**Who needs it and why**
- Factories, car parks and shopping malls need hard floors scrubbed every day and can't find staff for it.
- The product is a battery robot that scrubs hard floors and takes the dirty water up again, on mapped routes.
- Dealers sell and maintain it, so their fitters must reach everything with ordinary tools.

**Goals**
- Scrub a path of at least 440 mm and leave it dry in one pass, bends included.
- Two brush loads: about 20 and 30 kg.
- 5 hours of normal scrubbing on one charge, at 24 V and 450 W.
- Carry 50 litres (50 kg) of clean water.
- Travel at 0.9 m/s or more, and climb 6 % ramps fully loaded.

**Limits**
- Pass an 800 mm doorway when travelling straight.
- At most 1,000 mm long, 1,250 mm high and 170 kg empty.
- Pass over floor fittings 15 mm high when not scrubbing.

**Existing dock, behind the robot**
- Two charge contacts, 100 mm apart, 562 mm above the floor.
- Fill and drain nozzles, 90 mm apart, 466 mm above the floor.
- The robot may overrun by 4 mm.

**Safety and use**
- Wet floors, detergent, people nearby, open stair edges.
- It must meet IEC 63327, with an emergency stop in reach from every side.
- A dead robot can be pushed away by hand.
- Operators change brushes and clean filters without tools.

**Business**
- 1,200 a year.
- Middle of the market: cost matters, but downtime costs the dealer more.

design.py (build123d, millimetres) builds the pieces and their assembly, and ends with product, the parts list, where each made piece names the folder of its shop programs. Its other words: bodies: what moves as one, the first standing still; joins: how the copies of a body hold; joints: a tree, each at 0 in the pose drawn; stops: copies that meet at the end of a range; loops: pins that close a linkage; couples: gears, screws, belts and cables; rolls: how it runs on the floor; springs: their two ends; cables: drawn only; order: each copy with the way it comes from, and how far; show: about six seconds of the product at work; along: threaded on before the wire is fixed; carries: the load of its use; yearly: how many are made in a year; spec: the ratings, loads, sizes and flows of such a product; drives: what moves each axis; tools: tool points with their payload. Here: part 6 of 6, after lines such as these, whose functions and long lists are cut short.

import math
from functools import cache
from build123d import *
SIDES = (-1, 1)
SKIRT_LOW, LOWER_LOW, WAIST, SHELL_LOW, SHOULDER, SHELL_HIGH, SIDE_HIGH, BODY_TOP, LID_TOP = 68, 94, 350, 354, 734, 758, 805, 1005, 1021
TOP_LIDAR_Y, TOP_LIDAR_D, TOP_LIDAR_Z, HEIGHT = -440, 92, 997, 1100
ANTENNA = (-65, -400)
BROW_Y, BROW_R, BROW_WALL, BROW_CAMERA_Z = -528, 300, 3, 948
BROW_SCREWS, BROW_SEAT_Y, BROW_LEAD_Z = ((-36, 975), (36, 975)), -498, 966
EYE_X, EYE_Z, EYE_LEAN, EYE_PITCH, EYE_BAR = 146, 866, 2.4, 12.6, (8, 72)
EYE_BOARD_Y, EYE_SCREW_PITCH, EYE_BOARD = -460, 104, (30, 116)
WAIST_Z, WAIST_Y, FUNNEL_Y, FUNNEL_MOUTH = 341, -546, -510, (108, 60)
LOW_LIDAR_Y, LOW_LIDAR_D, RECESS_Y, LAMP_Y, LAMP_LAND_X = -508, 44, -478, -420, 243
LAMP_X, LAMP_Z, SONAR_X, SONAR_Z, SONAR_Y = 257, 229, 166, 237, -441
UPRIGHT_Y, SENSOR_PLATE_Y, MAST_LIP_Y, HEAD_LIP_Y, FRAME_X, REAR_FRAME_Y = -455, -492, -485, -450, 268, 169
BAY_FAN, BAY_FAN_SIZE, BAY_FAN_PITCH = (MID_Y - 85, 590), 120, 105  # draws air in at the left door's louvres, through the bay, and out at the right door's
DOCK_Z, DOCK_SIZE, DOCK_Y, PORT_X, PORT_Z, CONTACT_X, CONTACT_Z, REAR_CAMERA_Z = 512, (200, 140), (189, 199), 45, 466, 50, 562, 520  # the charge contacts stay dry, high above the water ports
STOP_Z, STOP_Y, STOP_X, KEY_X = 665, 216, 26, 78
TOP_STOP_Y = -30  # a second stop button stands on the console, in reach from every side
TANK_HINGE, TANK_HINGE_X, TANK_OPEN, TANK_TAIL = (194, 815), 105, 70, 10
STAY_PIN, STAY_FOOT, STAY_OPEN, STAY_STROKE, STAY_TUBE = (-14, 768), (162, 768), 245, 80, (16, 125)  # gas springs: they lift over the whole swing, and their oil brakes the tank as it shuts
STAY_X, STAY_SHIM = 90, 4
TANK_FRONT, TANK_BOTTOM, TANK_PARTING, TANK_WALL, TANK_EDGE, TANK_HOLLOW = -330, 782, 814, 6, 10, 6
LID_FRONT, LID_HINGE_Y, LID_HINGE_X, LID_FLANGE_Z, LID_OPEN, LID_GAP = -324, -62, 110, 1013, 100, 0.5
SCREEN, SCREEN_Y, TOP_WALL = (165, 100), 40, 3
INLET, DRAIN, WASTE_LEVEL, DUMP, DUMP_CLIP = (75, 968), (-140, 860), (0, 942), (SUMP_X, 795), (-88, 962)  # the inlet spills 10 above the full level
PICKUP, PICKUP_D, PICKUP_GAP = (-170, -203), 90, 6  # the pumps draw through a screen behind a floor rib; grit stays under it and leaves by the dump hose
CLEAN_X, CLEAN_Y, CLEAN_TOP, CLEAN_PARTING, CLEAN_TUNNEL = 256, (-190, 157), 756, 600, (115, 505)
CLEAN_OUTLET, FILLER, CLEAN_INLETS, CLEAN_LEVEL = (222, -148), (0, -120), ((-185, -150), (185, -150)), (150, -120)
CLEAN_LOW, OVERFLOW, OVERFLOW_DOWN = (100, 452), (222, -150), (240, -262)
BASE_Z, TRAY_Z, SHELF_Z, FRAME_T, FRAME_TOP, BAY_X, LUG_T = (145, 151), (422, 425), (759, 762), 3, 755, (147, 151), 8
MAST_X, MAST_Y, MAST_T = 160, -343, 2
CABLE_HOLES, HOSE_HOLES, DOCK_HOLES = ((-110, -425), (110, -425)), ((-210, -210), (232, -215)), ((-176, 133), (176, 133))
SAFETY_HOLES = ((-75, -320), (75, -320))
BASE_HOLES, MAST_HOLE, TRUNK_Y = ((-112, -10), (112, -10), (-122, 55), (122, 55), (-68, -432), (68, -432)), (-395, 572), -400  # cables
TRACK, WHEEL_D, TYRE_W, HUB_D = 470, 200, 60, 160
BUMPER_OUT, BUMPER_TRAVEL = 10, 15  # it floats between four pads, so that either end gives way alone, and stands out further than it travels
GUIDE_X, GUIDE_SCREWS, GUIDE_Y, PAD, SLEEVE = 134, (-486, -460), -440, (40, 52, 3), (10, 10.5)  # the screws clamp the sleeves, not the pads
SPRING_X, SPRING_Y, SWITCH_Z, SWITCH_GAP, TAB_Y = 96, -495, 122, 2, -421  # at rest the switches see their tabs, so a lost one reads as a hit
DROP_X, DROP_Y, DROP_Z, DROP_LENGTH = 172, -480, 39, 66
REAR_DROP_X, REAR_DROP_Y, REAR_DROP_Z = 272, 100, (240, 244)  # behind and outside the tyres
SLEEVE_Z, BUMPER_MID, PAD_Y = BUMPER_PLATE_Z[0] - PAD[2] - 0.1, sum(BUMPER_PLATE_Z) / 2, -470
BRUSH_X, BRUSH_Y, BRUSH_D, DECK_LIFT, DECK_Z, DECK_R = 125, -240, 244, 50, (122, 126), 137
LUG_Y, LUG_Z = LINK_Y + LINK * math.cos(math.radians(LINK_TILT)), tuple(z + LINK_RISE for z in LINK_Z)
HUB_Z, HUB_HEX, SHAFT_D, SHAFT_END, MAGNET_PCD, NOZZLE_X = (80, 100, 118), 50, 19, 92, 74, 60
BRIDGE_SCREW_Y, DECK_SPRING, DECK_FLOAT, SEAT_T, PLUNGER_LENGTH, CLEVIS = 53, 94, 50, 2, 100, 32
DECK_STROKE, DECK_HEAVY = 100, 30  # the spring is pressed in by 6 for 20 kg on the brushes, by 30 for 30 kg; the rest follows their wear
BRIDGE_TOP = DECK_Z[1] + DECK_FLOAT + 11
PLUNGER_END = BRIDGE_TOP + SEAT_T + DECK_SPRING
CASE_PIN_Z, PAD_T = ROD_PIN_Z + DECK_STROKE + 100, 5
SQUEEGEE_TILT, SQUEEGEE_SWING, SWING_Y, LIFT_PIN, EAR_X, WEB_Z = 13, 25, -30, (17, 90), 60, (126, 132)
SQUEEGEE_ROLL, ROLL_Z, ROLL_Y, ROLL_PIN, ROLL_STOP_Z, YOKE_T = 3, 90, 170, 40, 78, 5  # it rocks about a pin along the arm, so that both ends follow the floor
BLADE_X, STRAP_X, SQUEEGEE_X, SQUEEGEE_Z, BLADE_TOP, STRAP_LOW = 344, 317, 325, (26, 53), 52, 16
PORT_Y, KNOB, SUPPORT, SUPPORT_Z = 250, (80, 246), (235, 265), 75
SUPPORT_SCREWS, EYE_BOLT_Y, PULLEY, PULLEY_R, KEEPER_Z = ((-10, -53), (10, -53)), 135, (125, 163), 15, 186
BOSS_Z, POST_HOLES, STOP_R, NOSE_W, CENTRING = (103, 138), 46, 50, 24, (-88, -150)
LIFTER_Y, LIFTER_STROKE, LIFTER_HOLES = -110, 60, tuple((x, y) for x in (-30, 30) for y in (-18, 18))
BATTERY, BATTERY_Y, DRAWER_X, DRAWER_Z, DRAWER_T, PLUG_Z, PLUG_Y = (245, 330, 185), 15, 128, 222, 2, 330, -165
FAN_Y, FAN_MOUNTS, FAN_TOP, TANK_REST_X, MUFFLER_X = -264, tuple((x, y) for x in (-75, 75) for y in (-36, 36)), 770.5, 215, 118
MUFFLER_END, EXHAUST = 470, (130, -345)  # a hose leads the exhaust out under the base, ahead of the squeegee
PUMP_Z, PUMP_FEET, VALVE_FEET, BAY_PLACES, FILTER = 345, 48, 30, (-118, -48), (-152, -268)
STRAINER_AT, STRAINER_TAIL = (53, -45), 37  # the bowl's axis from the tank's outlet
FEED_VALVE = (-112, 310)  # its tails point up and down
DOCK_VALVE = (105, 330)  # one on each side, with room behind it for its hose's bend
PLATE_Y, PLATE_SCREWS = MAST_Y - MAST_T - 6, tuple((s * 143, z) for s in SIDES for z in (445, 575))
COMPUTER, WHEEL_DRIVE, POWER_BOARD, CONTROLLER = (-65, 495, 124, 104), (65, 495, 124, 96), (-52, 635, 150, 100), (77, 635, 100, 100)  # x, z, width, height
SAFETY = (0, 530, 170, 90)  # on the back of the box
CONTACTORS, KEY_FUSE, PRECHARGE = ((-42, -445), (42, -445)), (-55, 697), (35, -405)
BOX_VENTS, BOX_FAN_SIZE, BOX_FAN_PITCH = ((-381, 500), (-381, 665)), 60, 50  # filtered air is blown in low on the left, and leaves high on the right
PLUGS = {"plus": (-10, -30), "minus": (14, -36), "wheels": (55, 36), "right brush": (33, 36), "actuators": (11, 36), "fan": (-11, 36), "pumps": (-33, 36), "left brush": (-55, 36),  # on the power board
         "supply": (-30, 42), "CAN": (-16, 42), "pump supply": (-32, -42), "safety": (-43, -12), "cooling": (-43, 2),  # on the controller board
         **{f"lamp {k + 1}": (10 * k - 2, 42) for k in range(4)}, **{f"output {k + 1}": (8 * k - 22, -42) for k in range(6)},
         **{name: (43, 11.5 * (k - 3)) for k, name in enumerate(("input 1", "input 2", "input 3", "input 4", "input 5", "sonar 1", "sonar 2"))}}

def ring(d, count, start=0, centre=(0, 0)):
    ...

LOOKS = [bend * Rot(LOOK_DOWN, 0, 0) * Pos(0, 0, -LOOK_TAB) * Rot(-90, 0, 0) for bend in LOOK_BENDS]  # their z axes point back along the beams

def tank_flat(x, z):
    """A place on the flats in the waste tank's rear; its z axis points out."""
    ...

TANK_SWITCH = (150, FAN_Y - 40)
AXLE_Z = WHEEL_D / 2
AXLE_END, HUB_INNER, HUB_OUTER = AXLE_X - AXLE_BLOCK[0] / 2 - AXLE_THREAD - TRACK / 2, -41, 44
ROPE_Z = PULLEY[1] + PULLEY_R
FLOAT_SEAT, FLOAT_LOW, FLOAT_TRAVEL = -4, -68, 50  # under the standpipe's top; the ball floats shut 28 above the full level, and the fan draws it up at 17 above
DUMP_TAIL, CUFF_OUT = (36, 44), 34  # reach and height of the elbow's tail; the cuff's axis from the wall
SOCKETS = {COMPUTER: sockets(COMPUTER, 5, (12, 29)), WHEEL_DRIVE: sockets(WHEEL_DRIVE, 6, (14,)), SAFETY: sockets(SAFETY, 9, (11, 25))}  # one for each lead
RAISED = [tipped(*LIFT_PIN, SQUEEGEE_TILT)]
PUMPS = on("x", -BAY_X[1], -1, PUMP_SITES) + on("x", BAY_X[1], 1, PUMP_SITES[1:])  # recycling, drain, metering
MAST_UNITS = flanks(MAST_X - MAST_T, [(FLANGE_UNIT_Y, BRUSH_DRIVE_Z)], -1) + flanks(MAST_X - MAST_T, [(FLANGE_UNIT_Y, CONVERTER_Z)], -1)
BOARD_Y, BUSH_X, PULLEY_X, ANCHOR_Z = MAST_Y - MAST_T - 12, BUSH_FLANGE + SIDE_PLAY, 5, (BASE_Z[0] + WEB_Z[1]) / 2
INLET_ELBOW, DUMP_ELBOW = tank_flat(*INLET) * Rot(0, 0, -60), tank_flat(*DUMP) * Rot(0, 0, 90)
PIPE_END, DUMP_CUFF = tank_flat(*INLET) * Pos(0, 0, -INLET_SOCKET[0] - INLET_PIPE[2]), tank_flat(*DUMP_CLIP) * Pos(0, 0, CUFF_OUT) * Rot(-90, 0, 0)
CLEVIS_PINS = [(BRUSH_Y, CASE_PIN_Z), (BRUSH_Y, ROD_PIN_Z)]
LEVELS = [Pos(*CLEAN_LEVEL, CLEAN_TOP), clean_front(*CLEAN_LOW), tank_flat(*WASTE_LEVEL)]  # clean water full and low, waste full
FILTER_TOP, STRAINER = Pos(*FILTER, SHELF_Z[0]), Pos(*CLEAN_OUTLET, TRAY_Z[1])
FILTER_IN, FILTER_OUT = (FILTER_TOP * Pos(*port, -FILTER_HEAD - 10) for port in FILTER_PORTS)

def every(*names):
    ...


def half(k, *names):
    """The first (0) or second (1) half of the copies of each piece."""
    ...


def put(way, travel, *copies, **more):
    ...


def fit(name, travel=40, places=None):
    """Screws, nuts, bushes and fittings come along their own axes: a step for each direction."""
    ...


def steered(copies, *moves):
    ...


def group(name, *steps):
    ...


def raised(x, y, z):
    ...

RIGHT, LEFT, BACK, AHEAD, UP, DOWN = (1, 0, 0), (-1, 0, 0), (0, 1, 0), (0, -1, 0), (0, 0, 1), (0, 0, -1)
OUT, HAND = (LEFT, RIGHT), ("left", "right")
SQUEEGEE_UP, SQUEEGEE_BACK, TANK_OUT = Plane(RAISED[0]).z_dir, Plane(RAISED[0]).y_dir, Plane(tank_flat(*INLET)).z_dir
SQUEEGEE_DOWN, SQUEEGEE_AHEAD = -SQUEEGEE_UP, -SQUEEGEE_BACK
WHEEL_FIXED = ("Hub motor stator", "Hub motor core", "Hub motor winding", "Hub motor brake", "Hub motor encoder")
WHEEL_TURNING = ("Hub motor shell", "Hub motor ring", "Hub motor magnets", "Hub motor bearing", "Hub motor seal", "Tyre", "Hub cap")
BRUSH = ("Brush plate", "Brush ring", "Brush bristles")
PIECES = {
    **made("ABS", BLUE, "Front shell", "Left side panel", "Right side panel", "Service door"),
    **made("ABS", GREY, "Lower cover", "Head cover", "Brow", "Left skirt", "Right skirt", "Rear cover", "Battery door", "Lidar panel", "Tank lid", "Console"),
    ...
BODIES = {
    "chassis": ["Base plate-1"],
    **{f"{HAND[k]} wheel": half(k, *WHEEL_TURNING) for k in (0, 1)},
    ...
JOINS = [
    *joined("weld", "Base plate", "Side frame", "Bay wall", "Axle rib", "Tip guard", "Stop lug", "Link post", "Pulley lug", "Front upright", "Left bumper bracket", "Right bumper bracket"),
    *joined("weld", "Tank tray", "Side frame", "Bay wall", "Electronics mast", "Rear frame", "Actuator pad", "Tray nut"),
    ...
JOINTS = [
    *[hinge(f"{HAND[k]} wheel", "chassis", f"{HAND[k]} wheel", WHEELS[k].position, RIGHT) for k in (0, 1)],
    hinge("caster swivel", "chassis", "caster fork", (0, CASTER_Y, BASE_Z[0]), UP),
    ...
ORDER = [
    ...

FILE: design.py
    group("squeegee arm", put(UP, 10, "Squeegee arm"), *fit("Lift bush", 20),
          group("yoke", put(UP, 10, "Squeegee yoke"), put(SQUEEGEE_BACK, 50, "Swing boss-2"), *fit("Roll bush"), put(SQUEEGEE_BACK, 80, "Roll pin"), put(SQUEEGEE_AHEAD, 30, "Roll shim")), put(SQUEEGEE_BACK, 40, "@yoke"), put(SQUEEGEE_AHEAD, 20, "Roll nut"),
          put(SQUEEGEE_UP, 30, "Eye bolt"), put(SQUEEGEE_DOWN, 20, "Eye bolt nut")),
    put(DOWN, 100, "@squeegee arm"), *fit("Lift pin"),
    steered(every("Squeegee actuator", "Squeegee actuator rod"), (0, -20, 0), (0, 0, 80)), *fit("Lifter screw"), put(UP, 50, "Rope pulley"), *fit("Pulley pin"),
    # brush deck
    group("deck actuator", put(UP, 10, "Deck actuator", "Deck actuator rod"), put(UP, 40, "Clevis-1"), put(RIGHT, 40, "Clevis pin-1"), put(LEFT, 20, "Clevis nut-1")), put(DOWN, 600, "@deck actuator"), put(UP, 40, "Clevis screw"),

    *[group(f"link {k}", put(UP, 10, f"Lift link-{k}"), put(RIGHT, 20, *every("Link bush")[4 * k - 4:4 * k - 2]), put(LEFT, 20, *every("Link bush")[4 * k - 2:4 * k])) for k in (1, 2)],
    steered(["@link 1"], (0, 0, 120), (0, -350, 0)), steered(["@link 2"], (0, 0, 40), (0, -350, 0)), *fit("Link pin"),
    group("deck", put(UP, 10, "Deck plate"), put(LEFT, 50, "Splash guard-1"), put(RIGHT, 50, "Splash guard-2"), put(UP, 50, "Deck lug"), put(DOWN, 70, "Splash curtain"),
          *fit("Curtain screw", 20), *fit("Curtain washer", 15), *fit("Curtain nut", 15), *fit("Nozzle"), *fit("Nozzle nut", 20),
          *[put(UP, 60, *half(k, "Brush gearbox", "Brush motor", "Brush shaft")) for k in (0, 1)], *fit("Gearbox screw"), *fit("Gearbox nut"),
          *[step for k in (0, 1) for step in (group(f"{HAND[k]} hub", put(UP, 10, *half(k, "Brush hub")), put(DOWN, 30, *half(k, "Brush magnet")), put(DOWN, 30, *half(k, "Magnet screw"))), put(DOWN, 80, f"@{HAND[k]} hub"))], *fit("Hub washer"), *fit("Hub screw"),
          group("plunger", put(UP, 10, "Spring bridge"), put(DOWN, 40, "Plunger bush"), put(DOWN, 160, "Deck plunger"), put(UP, 120, "Lower spring seat"), put(UP, 120, "Deck spring"), put(UP, 30, "Spring seat"), put(UP, 30, "Clevis-2")),
          put(UP, 220, "@plunger"), *fit("Bridge screw"), *fit("Bridge nut", 20)),
    put(DOWN, 350, "@deck"), *fit("Deck pin"), put(RIGHT, 35, "Clevis pin-2"), put(LEFT, 20, "Clevis nut-2"),
    # running gear
    *[step for k in (0, 1) for step in (group(f"{HAND[k]} block", put(UP, 10, *half(k, "Axle block")), put(UP, 20, *half(k, "Axle dowel"))), put(DOWN, 100, f"@{HAND[k]} block"))],
    *[step for k in (0, 1) for step in (group(f"{HAND[k]} wheel", put(UP, 10, *half(k, *WHEEL_FIXED, *WHEEL_TURNING)), put(OUT[1 - k], 60, *half(k, "Torque washer"))), put(OUT[k], 120, f"@{HAND[k]} wheel"))],
    put(DOWN, 100, "Axle cap"), *fit("Axle bolt", 100), *[steered(half(k, "Axle nut"), (0, 0, 60), (s * 150, 0, 0)) for k, s in enumerate(SIDES)], *fit("Hub nut", 20),
    put(DOWN, 160, "Caster plate", "Caster fork", "Caster wheel"), *fit("Caster screw"), *fit("Caster nut", 15),
    # pumps and valves
    put(BACK, 400, "Battery socket"), *fit("Socket screw"),
    *fit("Pump", 160, PUMPS), *fit("Pump screw", 160), put(RIGHT, 160, "Solenoid valve-2"), *[steered([f"Solenoid valve-{2 + s}"], (s * 20, 0, 0), (0, 150, 0)) for s in SIDES], *fit("Valve screw", 160),
    # electronics
    group("electronics", put(UP, 10, "Electronics plate"), put(BACK, 20, "Standoff"), put(AHEAD, 60, "Computer", "Wheel drive"), *fit("Unit screw"), put(AHEAD, 60, "Power board", "Controller board"), *fit("Board screw"), put(AHEAD, 30, "Key fuse"), *fit("Key fuse screw")),
    put(AHEAD, 200, "@electronics"), *fit("Plate screw"), put(AHEAD, 100, "Brush drive", "Converter", "Actuator drive"), *fit("Mast unit screw"),
    put(AHEAD, 120, "Precharge resistor"), *fit("Fuse screw"), put(AHEAD, 100, "Contactor"), *fit("Contactor screw"), *fit("Terminal boot", 15), put(UP, 300, "Safety controller"), steered(every("Safety screw"), (0, 55, 0), (0, 0, 400)),
    put(AHEAD, 160, "Electronics lid"), *fit("Box screw"), put(UP, 20, "Trunk grommet"), put(AHEAD, 20, "Electronics hatch"), *fit("Hatch screw"),
    put(LEFT, 30, "Box fan"), put(LEFT, 30, "Box grille-1"), put(RIGHT, 30, "Box grille-2", "Bay fan"), *fit("Box fan screw"), *fit("Cooling fan screw"), *fit("Exit grille screw"),
    group("waist camera", put(UP, 10, "Sensor plate"), put(AHEAD, 30, "Waist camera", "Waist lens"), *fit("Waist camera screw"), *fit("Drop sensor", 70, LOOKS), *fit("Sensor tab nut", 50), put(AHEAD, 20, "Sensor dowel")),
    put(AHEAD, 50, "@waist camera"), *fit("Sensor plate screw"),
    put(AHEAD, 60, "Low lidar base", "Low lidar window", "Low lidar cap"), *fit("Low lidar screw"),
    # head and front
    group("head", put(UP, 10, "Head cover"),
          group("face", put(UP, 10, "Face panel"), put(BACK, 120, "Eye lens"), put(BACK, 100, "Eye board"), *fit("Eye screw")), put(BACK, 200, "@face"),
          group("brow camera", put(UP, 10, "Camera plate"), put(BACK, 20, "Camera grommet"), put(AHEAD, 30, "Brow camera", "Brow lens"), *fit("Brow camera screw")), put(AHEAD, 40, "@brow camera"), put(AHEAD, 220, "Brow"), *fit("Brow screw"),
          group("head frame", put(UP, 10, "Head frame"), put(DOWN, 50, "Head gusset"), *fit("Gusset nut", 15), put(UP, 20, "Antenna grommet")), put(BACK, 200, "@head frame"), *fit("Head screw"), put(UP, 60, "Top lidar base", "Top lidar window", "Top lidar cap"), *fit("Top lidar screw"), put(UP, 40, "Antenna")),
    put(UP, 120, "@head"), *fit("Head frame screw"),
    group("lower cover", put(UP, 10, "Lower cover"), put(BACK, 170, "Camera funnel"), put(AHEAD, 30, "Lidar panel"), *[put(AHEAD, 130, *half(k, "Sonar holder", "Sonar ring", "Sonar face")) for k in (0, 1)], *fit("Headlamp", 130), *fit("Lamp nut")),
    put(AHEAD, 200, "@lower cover"), *fit("Lower cover screw", 100), *fit("Tongue screw", 100),
    # rear
    group("dock", put(UP, 10, "Dock plate"), *fit("Water port", 50), *fit("Port nut"), *fit("Dock contact"), *fit("Contact nut"), *fit("Ring terminal"), *fit("Terminal nut"), *fit("Dock stop"), put(BACK, 30, "Rear camera", "Rear lens"), *fit("Rear camera screw")),
    *fit("Dock buffer"), put(BACK, 80, "@dock"), *fit("Dock washer"), *fit("Dock screw"),
    group("rear cover", put(UP, 10, "Rear cover"), put(BACK, 60, "Stop button-1", "Stop mushroom-1"), put(BACK, 60, "Key switch", "Reset button"), put(BACK, 60, "Brake release", "Release lever"), *fit("Switch nut", 60)), put(BACK, 200, "@rear cover"), *fit("Rear cover screw", 60),
    put(BACK, 80, "Handle"), *fit("Handle screw"),
    # water and air
    group("clean tank", put(UP, 10, "Clean tank"), *fit("Clean tank insert"), put(UP, 30, "Filler neck", "Filler cap"), *fit("Water elbow"), put(UP, 30, "Overflow elbow"), put(DOWN, 30, "Strainer"),
          *[put(Plane(LEVELS[k]).z_dir, 60, f"Level switch-{k + 1}", f"Level seal-{k + 1}") for k in (0, 1)]),
    steered(["@clean tank"], (0, 0, 8), (0, -7, 0), (0, 0, 450)), *fit("Clean tank screw", 330),
    group("fan", put(UP, 10, "Fan shelf"), *fit("Shelf nut", 15), *fit("Buffer nut", 15), *fit("Fan buffer"), *fit("Tank rest"), put(DOWN, 70, "Tank switch"), *fit("Tank switch nut"), put(DOWN, 60, "Vacuum fan"), *fit("Fan screw"), put(DOWN, 40, "Muffler"), put(UP, 20, "Fan gasket"),
          put(DOWN, 60, "Recycling filter"), *fit("Filter screw"), put(DOWN, 20, "Siphon valve")),
    put(UP, 640, "@fan"), *fit("Shelf screw"),
    group("waste tank", put(UP, 10, "Waste tank"), *fit("Waste tank insert"), put(DOWN, 230, "Standpipe"), put(DOWN, 40, "Pickup peg"), steered(every("Pickup strainer"), (0, 0, 60), (80, 0, 0), (0, 0, 200)), put(UP, 140, "Float cage", "Float ball", "Float screen"), *fit("Tank grip", 50),
          group("inlet", put(UP, 10, "Inlet elbow"), put(-TANK_OUT, 30, "Inlet pipe")), put(TANK_OUT, 300, "@inlet"), steered(every("Debris basket"), TANK_OUT * -18, (0, 0, 150)),
          *fit("Drain elbow", 30, [tank_flat(*DRAIN)]), *fit("Dump elbow", 30, [DUMP_ELBOW]), put(TANK_OUT, 30, "Dump clip"), put(Plane(DUMP_CUFF).z_dir, 70, "Dump cuff", "Dump cap"), put(TANK_OUT, 60, "Level switch-3", "Level seal-3"),
          *[step for k, hand in enumerate(("Left", "Right")) for step in (group(f"{hand} leaf", put(UP, 10, f"{hand} tank leaf"), put(OUT[1 - k], 20, *half(k, "Stay lug"))), put(DOWN, 70, f"@{hand} leaf"))],
          *fit("Leaf washer"), *fit("Leaf screw"), *fit("Tank bush", 20), put(UP, 20, "Lid seal"),
          put(RIGHT, 10, "Stay shim-1"), put(LEFT, 10, "Stay shim-2"), *[put(DOWN, 30, *half(k, "Stay tube", "Stay rod")) for k in (0, 1)], *fit("Stay pin"),
          group("console", put(UP, 10, "Console"), put(DOWN, 30, "Touch screen"), put(UP, 60, "Stop button-2", "Stop mushroom-2"), put(DOWN, 60, "Top stop nut")), put(UP, 60, "@console"), *fit("Console washer"), *fit("Console screw"), put(UP, 40, "Tank lid"),
          *[put(UP, 30, *half(k, "Console hinge leaf", "Lid hinge leaf")) for k in (0, 1)], *fit("Lid hinge screw")),
    put(RIGHT, 10, "Stay shim-3"), put(LEFT, 10, "Stay shim-4"), put(UP, 350, "@waste tank"), *fit("Tank pin"), *fit("Tank stop"), *[steered(half(k, "Stay foot pin"), (-s * 19, 0, 0), (0, 0, 70), (0, 200, 0)) for k, s in enumerate(SIDES)],
    # battery
    group("drawer", put(UP, 10, "Drawer"), *fit("Drawer nut", 15), put(AHEAD, 20, "Battery pad"), *[put(OUT[k], 20, *half(k, "Slide outer rail", "Slide middle rail", "Slide inner rail")) for k in (0, 1)], *fit("Drawer screw"), 
          put(BACK, 60, "Battery door"), *fit("Door screw"), put(BACK, 40, "Door grip"), *fit("Grip screw"), put(UP, 120, "Battery")),
    put(BACK, 400, "@drawer"), *fit("Slide screw", 160),
    # sides, brushes and squeegee
    *[step for k, hand in enumerate(("Left", "Right")) for step in (put(OUT[k], 100, f"{hand} skirt"), put(OUT[k], 100, f"{hand} side panel"), put(OUT[k], 100, f"{hand} trim"))], *fit("Panel screw", 60),
    # what is serviced goes in last, the way it comes out
    steered(every("Filter bowl"), (0, 0, -35), (-260, 0, 0)), put(RIGHT, 100, "Strainer bowl"),
    *[step for k, s in enumerate(SIDES) for step in (group(f"{HAND[k]} mat", put(UP, 10, f"Air mat-{k + 1}"), put(OUT[1 - k], 20, *half(k, "Mat magnet"))), steered([f"@{HAND[k]} mat"], (s * 5, 0, 0), (0, -64, 0), (s * 200, 0, 0)))],
    *[step for k in (0, 1) for step in (group(f"{HAND[k]} door", put(UP, 10, *half(k, "Service door")), put(OUT[1 - k], 20, *half(k, "Door stud"))), put(OUT[k], 80, f"@{HAND[k]} door"))],
    group("front shell", put(UP, 10, "Front shell"), *fit("Shell stud", 20)), put(AHEAD, 200, "@front shell"),
    *[put(DOWN, 120, *half(k, *BRUSH)) for k in (0, 1)],
    group("squeegee", put(UP, 10, "Squeegee body"), put(SQUEEGEE_UP, 40, "Suction spigot"), put(SQUEEGEE_BACK, 60, "Rear blade"), put(SQUEEGEE_BACK, 60, "Rear strap"),
          put(SQUEEGEE_AHEAD, 60, "Front blade"), put(SQUEEGEE_AHEAD, 60, "Front strap"), *fit("Strap screw"), *fit("End roller"), put(SQUEEGEE_UP, 50, "Roller pin"),
          *fit("Support bracket"), *fit("Support screw"), *[step for k in (0, 1) for step in (group(f"{HAND[k]} support", put(UP, 10, *half(k, "Support fork", "Support wheel")), put(SQUEEGEE_UP, 30, *half(k, "Setting nut"))), put(SQUEEGEE_DOWN, 90, f"@{HAND[k]} support"))], *fit("Support nut")),
    put(SQUEEGEE_BACK, 200, "@squeegee"), *fit("Star knob"), put(SQUEEGEE_UP, 30, "Suction cuff"),
]


def cable(d, finish, *way):
    """A lead or hose through corners, rounded at three diameters; a body's name holds for the corners after it."""
    corners, body = [], "chassis"
    for item in way:
        if isinstance(item, str):
            body = item
        else:
            corners.append((body, Vector(*item)))
    legs = [b - a for (_, a), (_, b) in zip(corners, corners[1:])]
    point = lambda body, at, leg: [body, [round(v, 1) for v in at], [round(v, 3) for v in leg.normalized()]]
    room = [leg.length * (0.95 if k in (0, len(legs) - 1) else 0.48) for k, leg in enumerate(legs)]
    through = [point(*corners[0], legs[0])]
    for k, (body, at) in enumerate(corners[1:-1]):
        back = min(max(3.3 * d * math.tan(math.radians(legs[k].get_angle(legs[k + 1])) / 2), d), room[k], room[k + 1])
        through += [point(body, at - legs[k].normalized() * back, legs[k]), point(body, at + legs[k + 1].normalized() * back, legs[k + 1])]
    return {"d": d, "finish": finish, "through": [*through, point(*corners[-1], legs[-1])]}


def at_end(place, x, y, z, way, length):
    """The end of a hose tail or gland, and a point straight out from it."""
    return [tuple((place * Pos(*(Vector(x, y, z) + Vector(way) * run))).position) for run in (0, length)]


def from_box(k, slot, low):
    """Down through the left (0) or right (1) hole in the tray, from inside the box to a height below it."""
    x, y = (*ring(27, 10, 0, CABLE_HOLES[k]), *ring(10, 3, 0, CABLE_HOLES[k]))[slot]
    return (x, y, TRAY_Z[1] + 35), (x, y, low)


def from_side(k, slot):
    """Out of the side of the box, and straight on past the mast."""
    y, z = (*ring(13, 5, 0, MAST_HOLE), MAST_HOLE)[slot]
    return (SIDES[k] * 115, y, z), (SIDES[k] * (235 + 4 * slot), y, z)


def along_side(k, slot):
    """Outside the side frame, under its windows, and up round the rear frame."""
    x, z = SIDES[k] * (FRAME_X + 4.5 + 4.5 * (slot % 2)), 417 + 4.5 * (slot // 2)
    return (x, -408, z), (x, 84, z), (SIDES[k] * 180, 175, 565 + 4.5 * slot)


def to_rear(k, slot):
    """Out of the side of the box, down, and along the side."""
    way = along_side(k, slot)
    return *from_side(k, slot), (*way[0][:2], 470), *way


def on_board(board, name):
    """A plug on one of the two boards, and a point ahead of it."""
    x, z = board[0] + PLUGS[name][0], board[1] + PLUGS[name][1]
    return (x, BOARD_Y - 8, z), (x, BOARD_Y - 62, z)


def socket(unit, k):
    """One of the sockets on top of the computer or the wheel drive, and points above and ahead of it."""
    x, y, z = unit[0] + SOCKETS[unit][k][0], PLATE_Y - SOCKETS[unit][k][1], unit[1] + unit[3] / 2
    return (x, y, z - 4), (x, y, z + 26), (x, PLATE_Y - 76, z + 26)


def on_safety(k, n):
    """A socket under the left (0) or right (1) half of the safety controller, counted from the outside, and a point below it."""
    (x, out), z = SOCKETS[SAFETY][9 * (n % 2) + 4 + SIDES[k] * (4 - n // 2)], SAFETY[1] - SAFETY[3] / 2
    return (x, MAST_Y + out, z + 4), (x, MAST_Y + out, z - 18)


def from_safety(k, n, low):
    """On from there, down through the tray's hole on that side."""
    x, y = (*ring(18, 6, 0, SAFETY_HOLES[k]), SAFETY_HOLES[k])[n]
    return *on_safety(k, n), (x, y, TRAY_Z[1] + 18), (x, y, low)


def to_button(n, slot):
    """From the safety controller round the box, and along the left side."""
    way = along_side(0, slot)
    return *on_safety(0, n), (-205, -328, 450), (-232, -408, 462), (*way[0][:2], 462), *way


def stud(k, side, rise=0):
    """A main terminal of a contactor, or a point above it."""
    return CONTACTORS[k][0] + 12 * side, CONTACTORS[k][1], TRAY_Z[1] + 62 + rise


def on_unit(k, dz=0):
    """The terminals of a drive on the side of the box, and a point straight out from them."""
    return at_end(MAST_UNITS[k], 0, dz, 28, UP, 30)


def valve_tail(side, way, run):
    """The front (-1) or rear (1) tail of the left (-1) or right (1) dock valve."""
    return at_end(Pos(side * VALVE_X, *DOCK_VALVE), 0, way * 27, 0, (0, way, 0), run)


def tail(place, side, run=42):
    """One of a pump's two hose tails."""
    return at_end(place, side * 12, -22, 64, UP, run)


LEAD, RED, SIGNAL, HOSE = "black rubber", "#b8201c rubber", "#55585c rubber", "#cfd6d8 rubber"
ELBOW_Y, ELBOW_Z, SOCKET_Y, VALVE_X, DRAIN_TEE = CLEAN_INLETS[0][1] - 26, CLEAN_TOP + 12, PLUG_Y - 18, BAY_X[1] + 20, (-244, 40, 256)
power, control = (lambda name, board=board: on_board(board, name) for board in (POWER_BOARD, CONTROLLER))

# Rails:   pack 24 V, fused at 80 A: battery socket, to two contactors in series (16 mm2), and by the 7.5 A key fuse and the key switch to the converter, the controller board and the safety controller
#          charge 29 V, 30 A: dock contacts, to the pack's charge port, which its BMS keeps dead until the robot has docked
#          drive 24 V, 65 A: contactors, to the power board; fused there for wheel drive 30 A, brush drives 15 A each, fan 20 A, actuator drive and pumps 7.5 A each
#          logic 12 V, 10 A: converter, to computer, lidars and screen; the controller board makes its own 5 V and 3.3 V, and switches lamps and eyes on 24 V
# Motors:  hub motors with their encoders and brakes on the wheel drive, 30 A peak each; brush motors with their Hall sensors on the brush drives, 20 A peak;
#          both actuators on the actuator drive, 6 A; the fan has its own driver on CAN, whose speed and current also tell a shut float or a blocked hose, and then the water is stopped;
#          pumps and valves on six switched outputs of the controller board, both cooling fans on a seventh
# Inputs:  sonars, three level switches, tank switch and the brake release's switch on the controller board; lidars, three cameras, screen and antenna on the computer;
#          CAN runs in a chain from the controller board through computer, drives, safety controller and fan to the battery
# Stop:    the safety controller takes 16 of its 20 inputs: two contacts of each stop button, two bumper switches, six drop sensors, two mirror contacts, the watchdog and the reset button.
#          A stop button or the watchdog drops both contactors, and the brakes close until it is reset; on starting it closes the second only when the resistor across it has charged the drives.
#          A bumper switch or a drop sensor leaves the rail on: by its safe outputs the wheel drive stops, and may then only creep away from that end at 0.1 m/s until the input clears; if it doesn't stop, the contactors drop.
#          The wheel drive is set to reverse at 0.3 m/s at most
#          The brake release opens the brakes by two Bowden cables
# Power:   scrubbing, the fan runs at three quarters of its speed, 127 W; brushes under 20 kg 145 W; wheels 70 W; pumps and valves 15 W; electronics, coils, brakes, lamps and cooling 87 W:
#          444 W, or 5 h on nine tenths of 2.5 kWh. At the fan's full speed and 30 kg it is 690 W and 3.3 h
# Heat:    60 W in the box leave with 20 m3/h through its two mats, 9 K; with the fan's motor 135 W leave the bay with 60 m3/h through the doors' louvres, 7 K
# Each lead but the battery's and the dock's is a sheathed cable with its return and signal cores, a keyed plug in a socket of its own, and ties to the frame
CAN_CHAIN = ((control("CAN"), socket(COMPUTER, 4)), (socket(COMPUTER, 9), socket(WHEEL_DRIVE, 2)), (socket(WHEEL_DRIVE, 3), on_unit(3, 20)), (on_unit(3, 30), on_unit(1, -20)), (on_unit(1, 32), on_unit(0, 32)))
CABLES = [
    cable(8, RED, (-10, SOCKET_Y, PLUG_Z), (-10, -211, PLUG_Z), (-75, -211, 385), from_box(0, 0, 385)[1], (-101, -425, 535), stud(0, -1, 48), stud(0, -1)),
    cable(8, LEAD, (-22, SOCKET_Y, PLUG_Z), (-22, -211, PLUG_Z), (-90, -211, 372), from_box(0, 1, 372)[1], from_box(0, 1, 520)[1], *power("minus")[::-1]),
    cable(8, RED, stud(0, 1), stud(0, 1, 32), stud(1, -1, 32), stud(1, -1)),
    cable(8, RED, stud(1, 1), stud(1, 1, 62), *power("plus")[::-1]),
    *[cable(3, RED, stud(1, s), stud(1, s, 16), (PRECHARGE[0] + s * 12, PRECHARGE[1], TRAY_Z[1] + 78), (PRECHARGE[0] + s * 12, PRECHARGE[1], TRAY_Z[1] + 16)) for s in SIDES],
    cable(8, RED, *power("wheels"), *socket(WHEEL_DRIVE, 1)[::-1]),
    *[cable(6, RED, *power(f"{HAND[k]} brush"), *on_unit(k, 20)[::-1]) for k in (0, 1)],
    cable(5, RED, *power("actuators"), *on_unit(3, -20)[::-1]),
    cable(5, RED, *power("pumps"), *control("pump supply")[::-1]),
    cable(6, RED, *power("fan"), *from_side(1, 0), (225, -325, 600), (80, -325, 640), (36, FAN_Y - 25, 640)),
    cable(3, LEAD, *control("cooling"), *from_side(1, 4), (230, -330, BAY_FAN[1] - 75), (277, BAY_FAN[0] - 35, BAY_FAN[1] - 85), (277, BAY_FAN[0] - 35, BAY_FAN[1] - BAY_FAN_SIZE / 2)),
    cable(3, LEAD, *control("cooling"), from_side(0, 5)[0], (-177, *MAST_HOLE), (-177, MAST_HOLE[0], BOX_VENTS[0][1] + BOX_FAN_SIZE / 2)),
    cable(4, RED, *on_unit(2, -20), *socket(COMPUTER, 0)[::-1]),
    cable(4, RED, *on_unit(2, 20), *control("supply")[::-1]),
    *[cable(3, SIGNAL, *start, *end[::-1]) for start, end in CAN_CHAIN],
    cable(3, SIGNAL, *on_unit(0, -14), *from_box(0, 10, 380), *from_safety(0, 5, 380)[::-1]),
    cable(3, SIGNAL, *on_safety(0, 9), (45, -294, 462), (45, -296, 600), (50, -300, 630), (36, FAN_Y - 25, 630)),
    cable(3, SIGNAL, (-36, FAN_Y - 25, 630), (-50, -300, 630), (-55, -294, 590), (-60, -294, 462), (*SAFETY_HOLES[0], TRAY_Z[1] + 18), (*SAFETY_HOLES[0], 398), (-50, -200, 398), (-2, -200, 360), (2, -205, PLUG_Z), (2, SOCKET_Y, PLUG_Z)),
    *[cable(8, LEAD, *socket(WHEEL_DRIVE, 5 * k), *from_box(k, 8, 358), (s * 82, -335, 358), (s * 112, -178, 358), (s * 112, -178, 192), (s * 112, -10, 192), (s * 112, -10, AXLE_Z), (s * (TRACK / 2 + AXLE_END), -2, AXLE_Z)) for k, s in enumerate(SIDES)],
    *[cable(7, LEAD, *on_unit(k), *from_box(k, 2 + k, 395), (s * 190, -345, 395), "deck", (s * 175, -255, 385), (s * BRUSH_X, BRUSH_Y, 372), (s * BRUSH_X, BRUSH_Y, DECK_Z[1] + 198)) for k, s in enumerate(SIDES)],
    cable(5, LEAD, *on_unit(3), *from_box(1, 5, 380), (30, -370, 370), "deck actuator", (0, BRUSH_Y - 38, 365), (0, BRUSH_Y - 38, CASE_PIN_Z - 112)),
    cable(5, LEAD, *on_unit(3, 10), *from_box(1, 4, 372), (70, -180, 372), (70, -180, 185), (70, LIFTER_Y - 6, 185), (20, LIFTER_Y - 6, 185)),
    *[cable(4, LEAD, *control(f"output {3 * k + n + 1}"), *from_box(k, slot, 410), (SIDES[k] * (165 + 5 * n), -190, 410), (SIDES[k] * (165 + 5 * n), y - 20, 410), (SIDES[k] * (BAY_X[1] + reach), y, 402), (SIDES[k] * (BAY_X[1] + reach), y, z))
      for k, row in enumerate((((23, BAY_PLACES[0], PUMP_Z + 40), (23, BAY_PLACES[1], PUMP_Z + 40), (47, DOCK_VALVE[0], DOCK_VALVE[1] + 17)), ((47, FEED_VALVE[0], FEED_VALVE[1] + 14), (23, BAY_PLACES[1], PUMP_Z + 40), (47, DOCK_VALVE[0], DOCK_VALVE[1] + 17))))
      for n, ((reach, y, z), slot) in enumerate(zip(row, (3 - k, 6, 7)))],

    # the safety controller's leads: bumper switches, drop sensors, contactors, its supply with the watchdog, the wheel drive's safe inputs, stop buttons and reset
    *[cable(3, SIGNAL, *from_safety(k, n, 345), (s * 68, -432 + dy, 335), (s * 68, -432 + dy, 134), *end) for k, s in enumerate(SIDES)
      for n, dy, end in ((0, -4, [(s * 72, -494, 134), (s * GUIDE_X, -494, SWITCH_Z), (s * GUIDE_X, TAB_Y - SWITCH_GAP - 50, SWITCH_Z)]), (1, 4, [(s * 76, -462, 138), (s * DROP_X, -466, 138), (s * DROP_X, DROP_Y, 122), (s * DROP_X, DROP_Y, DROP_Z + DROP_LENGTH)]))],
    *[cable(3, SIGNAL, *from_safety(k, 2, 404), (s * 90, -380, 404), *at_end(LOOKS[k], 0, 0, DROP_LENGTH - 20, UP, 30)[::-1]) for k, s in enumerate(SIDES)],
    *[cable(3, SIGNAL, *from_safety(k, 3, 402), (s * 80, -205, 402), (s * 160, -190, 402), (s * 160, -180, 218), (s * 160, 25, 218), (s * 225, 70, 218), (s * 235, REAR_DROP_Y, 310), (s * REAR_DROP_X, REAR_DROP_Y, 310), (s * REAR_DROP_X, REAR_DROP_Y, REAR_DROP_Z[0] - 20 + DROP_LENGTH))
      for k, s in enumerate(SIDES)],
    *[cable(4, SIGNAL, *from_safety(k, 4, 390), *from_box(k, 9, 390)[::-1], (s * 80, -420, 478), (CONTACTORS[k][0] + s * 16, CONTACTORS[k][1] + 16, 460)) for k, s in enumerate(SIDES)],
    cable(4, SIGNAL, *from_safety(1, 5, 380), *from_box(1, 10, 380)[::-1], *control("safety")[::-1]),
    cable(4, SIGNAL, *from_safety(1, 6, 386), *from_box(1, 1, 386)[::-1], *socket(WHEEL_DRIVE, 4)[::-1]),
    cable(4, SIGNAL, *to_button(6, 0), (0, 178, 600), (0, 178, STOP_Z), (STOP_X - 7, 178, STOP_Z)),
    cable(3, SIGNAL, *to_button(7, 6), (-STOP_X, 182, 610), (-STOP_X, 182, STOP_Z - 11)),
    cable(4, SIGNAL, *to_button(8, 7), (-134, 177, 600), (-130, 178, 700), (-130, 178, 757), (-130, 203, 781), (-130, 232, 816), "waste tank", (-68, 234, 872), (-36, 164, 918), (-28, 152, BODY_TOP + 2.4), (-5, 140, BODY_TOP + 2.4), (-5, 102, BODY_TOP + 2.4),
          (-92, 102, BODY_TOP + 2.4), (-92, -22, BODY_TOP + 2.4), (-20, -40, BODY_TOP + 2.4), (-20, -44, LID_FLANGE_Z - 38), (-7, TOP_STOP_Y - 4, LID_FLANGE_Z - 38)),

    *[cable(3, SIGNAL, *control(f"sonar {k + 1}"), *from_box(k, 11, 320), (s * SONAR_X, -392, 310), (s * SONAR_X, -392, SONAR_Z), (s * SONAR_X, SONAR_Y + 20, SONAR_Z)) for k, s in enumerate(SIDES)],
    *[cable(3, LEAD, *control(f"lamp {k + 1}"), *from_box(k, 12, 378), (s * 245, -385, 368), (s * LAMP_X, -385, LAMP_Z), (s * LAMP_X, LAMP_Y + 18, LAMP_Z)) for k, s in enumerate(SIDES)],
    cable(5, SIGNAL, *socket(COMPUTER, 1), *from_box(0, 4, 330), (-40, -440, 310), (-40, -465, 255), (-34, -472, 224), (-14, LOW_LIDAR_Y + 18, 224)),
    cable(4, SIGNAL, *socket(COMPUTER, 2), *from_box(0, 5, 350), (0, -440, WAIST_Z), (0, SENSOR_PLATE_Y, WAIST_Z)),
    cable(4, SIGNAL, *socket(COMPUTER, 3), *to_rear(0, 1), (-120, 178, 505), (-30, 176, 507), (0, 176, REAR_CAMERA_Z), (0, DOCK_Y[1], REAR_CAMERA_Z)),
    *[cable(d, SIGNAL, *start, (x, y - 12, 690), (x, y, 712), (x, y, 790), *end) for (x, y), (d, start, end) in zip(ring(16, 5, 0, (0, TRUNK_Y)), (
        (4, control("lamp 3"), [(EYE_X, -430, EYE_Z - 40), (EYE_X, EYE_BOARD_Y + 2, EYE_Z - 40)]),
        (6, socket(COMPUTER, 6), [(0, TOP_LIDAR_Y, 930), (0, TOP_LIDAR_Y, TOP_LIDAR_Z)]),
        (3, socket(COMPUTER, 7), [(*ANTENNA, 930), (*ANTENNA, LID_TOP - 18)]),
        (4, control("lamp 4"), [(-EYE_X, -430, EYE_Z - 40), (-EYE_X, EYE_BOARD_Y + 2, EYE_Z - 40)]),
        (4, socket(COMPUTER, 5), [(12, -455, 940), (0, -470, BROW_LEAD_Z), (0, -508, BROW_LEAD_Z), (0, -512, BROW_CAMERA_Z + 10)])))],
    cable(3, SIGNAL, *control("input 1"), (90, -415, 585), *from_side(1, 1), (225, -330, 640), (170, TANK_SWITCH[1], 700), (*TANK_SWITCH, 712), (*TANK_SWITCH, TANK_BOTTOM - 53)),
    cable(3, SIGNAL, *control("input 2"), *from_side(1, 2), (205, -300, 660), (193, -222, 735), (193, -222, 776), (CLEAN_LEVEL[0], -180, 776), (*CLEAN_LEVEL, 776), (*CLEAN_LEVEL, CLEAN_TOP + 8)),
    cable(3, SIGNAL, *control("input 3"), *from_side(1, 2), (215, -310, 500), (170, -222, CLEAN_LOW[1]), *at_end(LEVELS[1], 0, 0, 8, UP, 24)[::-1]),
    cable(3, SIGNAL, *control("input 4"), *to_rear(0, 4), (-126, 178, 596), (-126, 178, 750), (-126, 205, 773), (-126, 248, 822), "waste tank", (-60, 235, 880), *at_end(LEVELS[2], 0, 0, 8, UP, 30)[::-1]),
    cable(3, SIGNAL, *control("input 5"), *to_rear(0, 0)[:2], *to_rear(0, 5)[2:], (-112, 180, 600), (-110, 182, STOP_Z), (-KEY_X - 11, 182, STOP_Z)),
    cable(4, RED, stud(0, -1), stud(0, -1, 25), (KEY_FUSE[0] - 7, -425, KEY_FUSE[1]), (KEY_FUSE[0] - 7, PLATE_Y - 24, KEY_FUSE[1])),
    cable(4, RED, (KEY_FUSE[0] + 7, PLATE_Y - 24, KEY_FUSE[1]), (KEY_FUSE[0] + 7, -410, KEY_FUSE[1]), *to_rear(1, 3), (KEY_X, 182, 610), (KEY_X, 182, STOP_Z - 11)),
    cable(4, RED, *on_unit(2, 30), *to_rear(0, 2), (KEY_X - 28, 183, 590), (KEY_X - 28, 184, STOP_Z), (KEY_X - 11, 184, STOP_Z)),
    cable(4, SIGNAL, *socket(COMPUTER, 8), *to_rear(0, 3), (-130, 178, 590), (-130, 178, 752), (-130, 205, 777), (-130, 245, 825), "waste tank", (-65, 240, 872), (-30, 160, 920), (-20, 150, BODY_TOP + 4.5), (0, 135, BODY_TOP + 4.5), (0, SCREEN_Y + SCREEN[1] / 2, BODY_TOP + 4.5)),
    *[cable(6, colour, (s * CONTACT_X, DOCK_Y[0] - 7, CONTACT_Z - 26), (s * CONTACT_X, DOCK_Y[0] - 7, 490), (s * CONTACT_X, 145, 488), (s * 167, 135, 455), (s * 167, 135, 414), (s * 158, 60, 416), (s * 158, -200, 416), (s * 60, -204, 360), (s * 28, -204, PLUG_Z), (s * 28, SOCKET_Y, PLUG_Z))
      for s, colour in zip(SIDES, (RED, LEAD))],

    # the brakes' Bowden cables, the squeegee's wire rope, and the hoses: each sits on a barbed tail under an ear clamp, and where two meet there is a tee or a reducer
    *[cable(4, LEAD, (-KEY_X + s * 5, 190, STOP_Z - 11), (-KEY_X + s * 5, 186, 606), (s * 122, 183, 596), (s * 122, 183, 436), (s * 165, 175, 422), (s * 160, 172, 185), (s * 120, 150, 172), (s * 122, 55, 172), (s * 122, 55, 130), (s * 112, 8, 130), (s * 118, 4, AXLE_Z), (s * (TRACK / 2 + AXLE_END), 4, AXLE_Z)) for s in SIDES],
    cable(2, "stainless steel", "squeegee actuator rod", (0, LIFTER_Y + 138, ROPE_Z), "chassis", (0, PULLEY[0] + PULLEY_R, ROPE_Z), "squeegee arm", raised(0, EYE_BOLT_Y, SQUEEGEE_Z[1] + 21)),
    cable(38, LEAD, "squeegee", *at_end(RAISED[0], 50, PORT_Y, SQUEEGEE_Z[1] + 60, RIGHT, 175), "chassis", (232, 232, 480), (232, 225, 700), "waste tank", *at_end(INLET_ELBOW, 0, -52, 30, AHEAD, 125)[::-1]),
    cable(30, LEAD, "waste tank", *at_end(DUMP_ELBOW, 0, -DUMP_TAIL[0], DUMP_TAIL[1], AHEAD, 87), (DUMP_CUFF * Pos(0, 0, -45)).position),  # dump hose; it pulls out to a metre
    cable(19, LEAD, "waste tank", *at_end(tank_flat(*DRAIN), 0, -26, 58, AHEAD, 40), "chassis", (-205, 222, 740), (-210, 222, 162), (-230, 111, 155), (-243, 92, 257), DRAIN_TEE),
    cable(14, HOSE, "waste tank", *at_end(tank_flat(*DRAIN), 0, 0, -8, DOWN, 55), (-210, 10, 835), (-210, -75, TANK_BOTTOM + 22), *at_end(Pos(*PICKUP, TANK_BOTTOM), 0, PICKUP_D / 2 + 20, TANK_WALL + PICKUP_GAP + 10, BACK, 25)[::-1]),
    cable(38, LEAD, (MUFFLER_X, FAN_Y, MUFFLER_END), (MUFFLER_X, FAN_Y, MUFFLER_END - 55), (*EXHAUST, MUFFLER_END - 150), (*EXHAUST, BASE_Z[0] - 3)),
    cable(19, HOSE, (OVERFLOW[0], OVERFLOW[1] - 26, CLEAN_TOP + 13), (OVERFLOW[0], -236, CLEAN_TOP + 13), (*OVERFLOW_DOWN, 620), (*OVERFLOW_DOWN, BASE_Z[0] - 8)),  # the clean tank vents and overflows to the floor
    *[cable(12, HOSE, DRAIN_TEE, (-256, y + 24, 246), *tail(pump, -1)[::-1]) for y, pump in zip(BAY_PLACES, PUMPS)],
    cable(12, HOSE, *tail(PUMPS[1], 1, 43), (-255, -35, 398), (-225, 32, 378), *valve_tail(-1, -1, 40)[::-1]),
    cable(12, HOSE, *tail(PUMPS[0], 1, 39), (-254, -201, 351), (*HOSE_HOLES[0], 390), FILTER_IN.position),
    cable(12, HOSE, *at_end(FILTER_OUT, 0, 0, -38, DOWN, 48), (CLEAN_INLETS[0][0] + 4, -213, 619), (CLEAN_INLETS[0][0] + 2, -215, ELBOW_Z), (CLEAN_INLETS[0][0], ELBOW_Y, ELBOW_Z)),
    *[cable(12, HOSE, (s * PORT_X, DOCK_Y[1] - 38, PORT_Z), (s * PORT_X, 123, PORT_Z), (s * 187, 120, 433), (s * 176, 178, 382), *valve_tail(s, 1, 28)[::-1]) for s in SIDES],
    cable(12, HOSE, *valve_tail(1, -1, 40), (232, -20, 225), (*HOSE_HOLES[1], 225), (*HOSE_HOLES[1], 560), (CLEAN_INLETS[1][0], -214, 680), (CLEAN_INLETS[1][0], -214, ELBOW_Z), (CLEAN_INLETS[1][0], ELBOW_Y, ELBOW_Z)),
    cable(12, HOSE, *at_end(STRAINER, 0, STRAINER_AT[0], STRAINER_AT[1] - STRAINER_TAIL, DOWN, 11), (224, -148, 244), (260, -56, 222), *tail(PUMPS[2], -1, 40)[::-1]),
    cable(12, HOSE, *tail(PUMPS[2], 1), (255, -30, 404), (185, -50, 407), (VALVE_X, FEED_VALVE[0], 396), (VALVE_X, FEED_VALVE[0], FEED_VALVE[1] + 27)),

    *[cable(12, HOSE, (VALVE_X, FEED_VALVE[0], FEED_VALVE[1] - 27), (VALVE_X, FEED_VALVE[0], 242), (VALVE_X, -188, 242), (s * NOZZLE_X + 25, -188, 290), "deck", (s * NOZZLE_X, BRUSH_Y, 274), (s * NOZZLE_X, BRUSH_Y, DECK_Z[1] + 25)) for s in SIDES],
]

product = {
    "name": "Autonomous floor scrubber",
    "yearly": 1200,
    "pieces": PIECES,
    "bodies": BODIES,
    "joins": JOINS,
    "joints": JOINTS,
    "loops": [{"between": ["upper link", "deck"], "at": [0, LUG_Y, LUG_Z[1]], "axis": list(RIGHT)},
              {"between": ["deck actuator rod", "plunger"], "at": [0, *CLEVIS_PINS[1]], "axis": list(RIGHT)},
              *[{"between": [f"{HAND[k]} stay tube", "waste tank"], "at": [s * STAY_X, *STAY_PIN], "axis": list(RIGHT)} for k, s in enumerate(SIDES)]],
    "couples": [{"follows": "squeegee pin", "drive": "squeegee lift", "ratio": SQUEEGEE_TILT / LIFTER_STROKE, "cable": True}],  # the blades are down after 27 mm; the rest slackens the rope for the swing
    "stops": [{"joint": "bumper", "at": 0, "between": ["Bumper plate-1", "Bumper sleeve-2"]}, {"joint": "bumper", "at": BUMPER_TRAVEL, "between": ["Bumper plate-1", "Bumper sleeve-1"]},
              {"joint": "deck spring", "at": 0, "between": ["Deck plunger-1", "Plunger bush-1"]}, {"joint": "deck spring", "at": DECK_FLOAT, "between": ["Deck plunger-1", "Deck plate-1"]},
              {"joint": "squeegee swing", "at": -SQUEEGEE_SWING, "between": ["Swing bracket-1", "Swing stop-1"]}, {"joint": "squeegee swing", "at": SQUEEGEE_SWING, "between": ["Swing bracket-1", "Swing stop-2"]},
              *[{"joint": "squeegee roll", "at": s * SQUEEGEE_ROLL, "between": ["Squeegee yoke-1", "Squeegee arm-1"]} for s in SIDES],
              {"joint": "waste tank", "at": 0, "between": ["Waste tank-1", "Tank rest-1"]}, {"joint": "waste tank", "at": TANK_OPEN, "between": ["Left tank leaf-1", "Tank stop-1"]},
              {"joint": "tank lid", "at": LID_OPEN, "between": ["Lid hinge leaf-1", "Console hinge leaf-1"]}],
    "springs": [*[{"copy": f"Bumper spring-{k + 1}", "from": ["bumper", [s * SPRING_X, SPRING_Y, BUMPER_MID]], "to": ["chassis", [s * SPRING_X, GUIDE_Y, BUMPER_MID]]} for k, s in enumerate(SIDES)],
                {"copy": "Deck spring-1", "from": ["deck", [0, BRUSH_Y, BRIDGE_TOP + SEAT_T]], "to": ["plunger", [0, BRUSH_Y, PLUNGER_END]]},
                {"copy": "Centring spring-1", "from": ["chassis", [0, CENTRING[1], ANCHOR_Z]], "to": ["swing bracket", [0, CENTRING[0], ANCHOR_Z]]}],
    "rolls": {"along": list(AHEAD), "wheels": [[f"{HAND[k]} {wheel}", f"{tyre}-{k + 1}"] for wheel, tyre in (("wheel", "Tyre"), ("caster wheel", "Caster wheel")) for k in (0, 1)]},
    "drives": [*[{"joint": f"{HAND[k]} wheel", "by": half(k, "Hub motor stator", "Hub motor shell"), "rated": 10, "peak": 25, "speed": 570, "brake": True} for k in (0, 1)],
               *[{"joint": f"{HAND[k]} brush", "by": half(k, "Brush gearbox", "Brush shaft"), "rated": 6, "peak": 15, "speed": 1080} for k in (0, 1)],
               {"joint": "deck lift", "by": every("Deck actuator", "Deck actuator rod"), "rated": 750, "peak": 750, "speed": 10, "brake": True},
               {"joint": "squeegee lift", "by": every("Squeegee actuator", "Squeegee actuator rod"), "rated": 300, "peak": 300, "speed": 10, "brake": True}],
    "tools": [{"on": "Clean tank-1", "at": [0, sum(CLEAN_Y) / 2, CLEAN_PARTING], "payload_kg": 50}],
    "carries": [{"on": ["Clean tank-1"], "newtons": 500}],
    "cables": CABLES,
    "order": ORDER,
    "show": [{"light": True, "seconds": 0.5},
             {"move": {"deck lift": DECK_LIFT, "deck spring": 0, "squeegee lift": LIFTER_STROKE}, "seconds": 1},
             {"move": {"deck lift": DECK_LIFT + DECK_HEAVY, "deck spring": DECK_HEAVY}, "seconds": 0.4},
             {"move": {"roll": 350, "left brush": 900, "right brush": -900, "squeegee swing": 15}, "seconds": 1.6, "steady": True},
             {"move": {"roll": 700, "left brush": 1800, "right brush": -1800, "squeegee swing": -15}, "seconds": 1.6, "steady": True},
             {"move": {"deck lift": 0, "deck spring": 0, "squeegee lift": 0, "squeegee swing": 0}, "seconds": 1},
             {"move": {"waste tank": TANK_OPEN}, "seconds": 1.2}],
    "spec": {"size": [690, 860, HEIGHT], "grams": 150000, "volts": 24, "watts": 450, "run_hours": 5,
             "flows": [{"of": "air", "bar": 0.16, "in": list((INLET_ELBOW * Pos(0, -48, 30)).position), "out": [MUFFLER_X, FAN_Y, MUFFLER_END + 4], "open": {"float": 0}, "shut": {"float": FLOAT_TRAVEL}, "bore": 20}]},
}
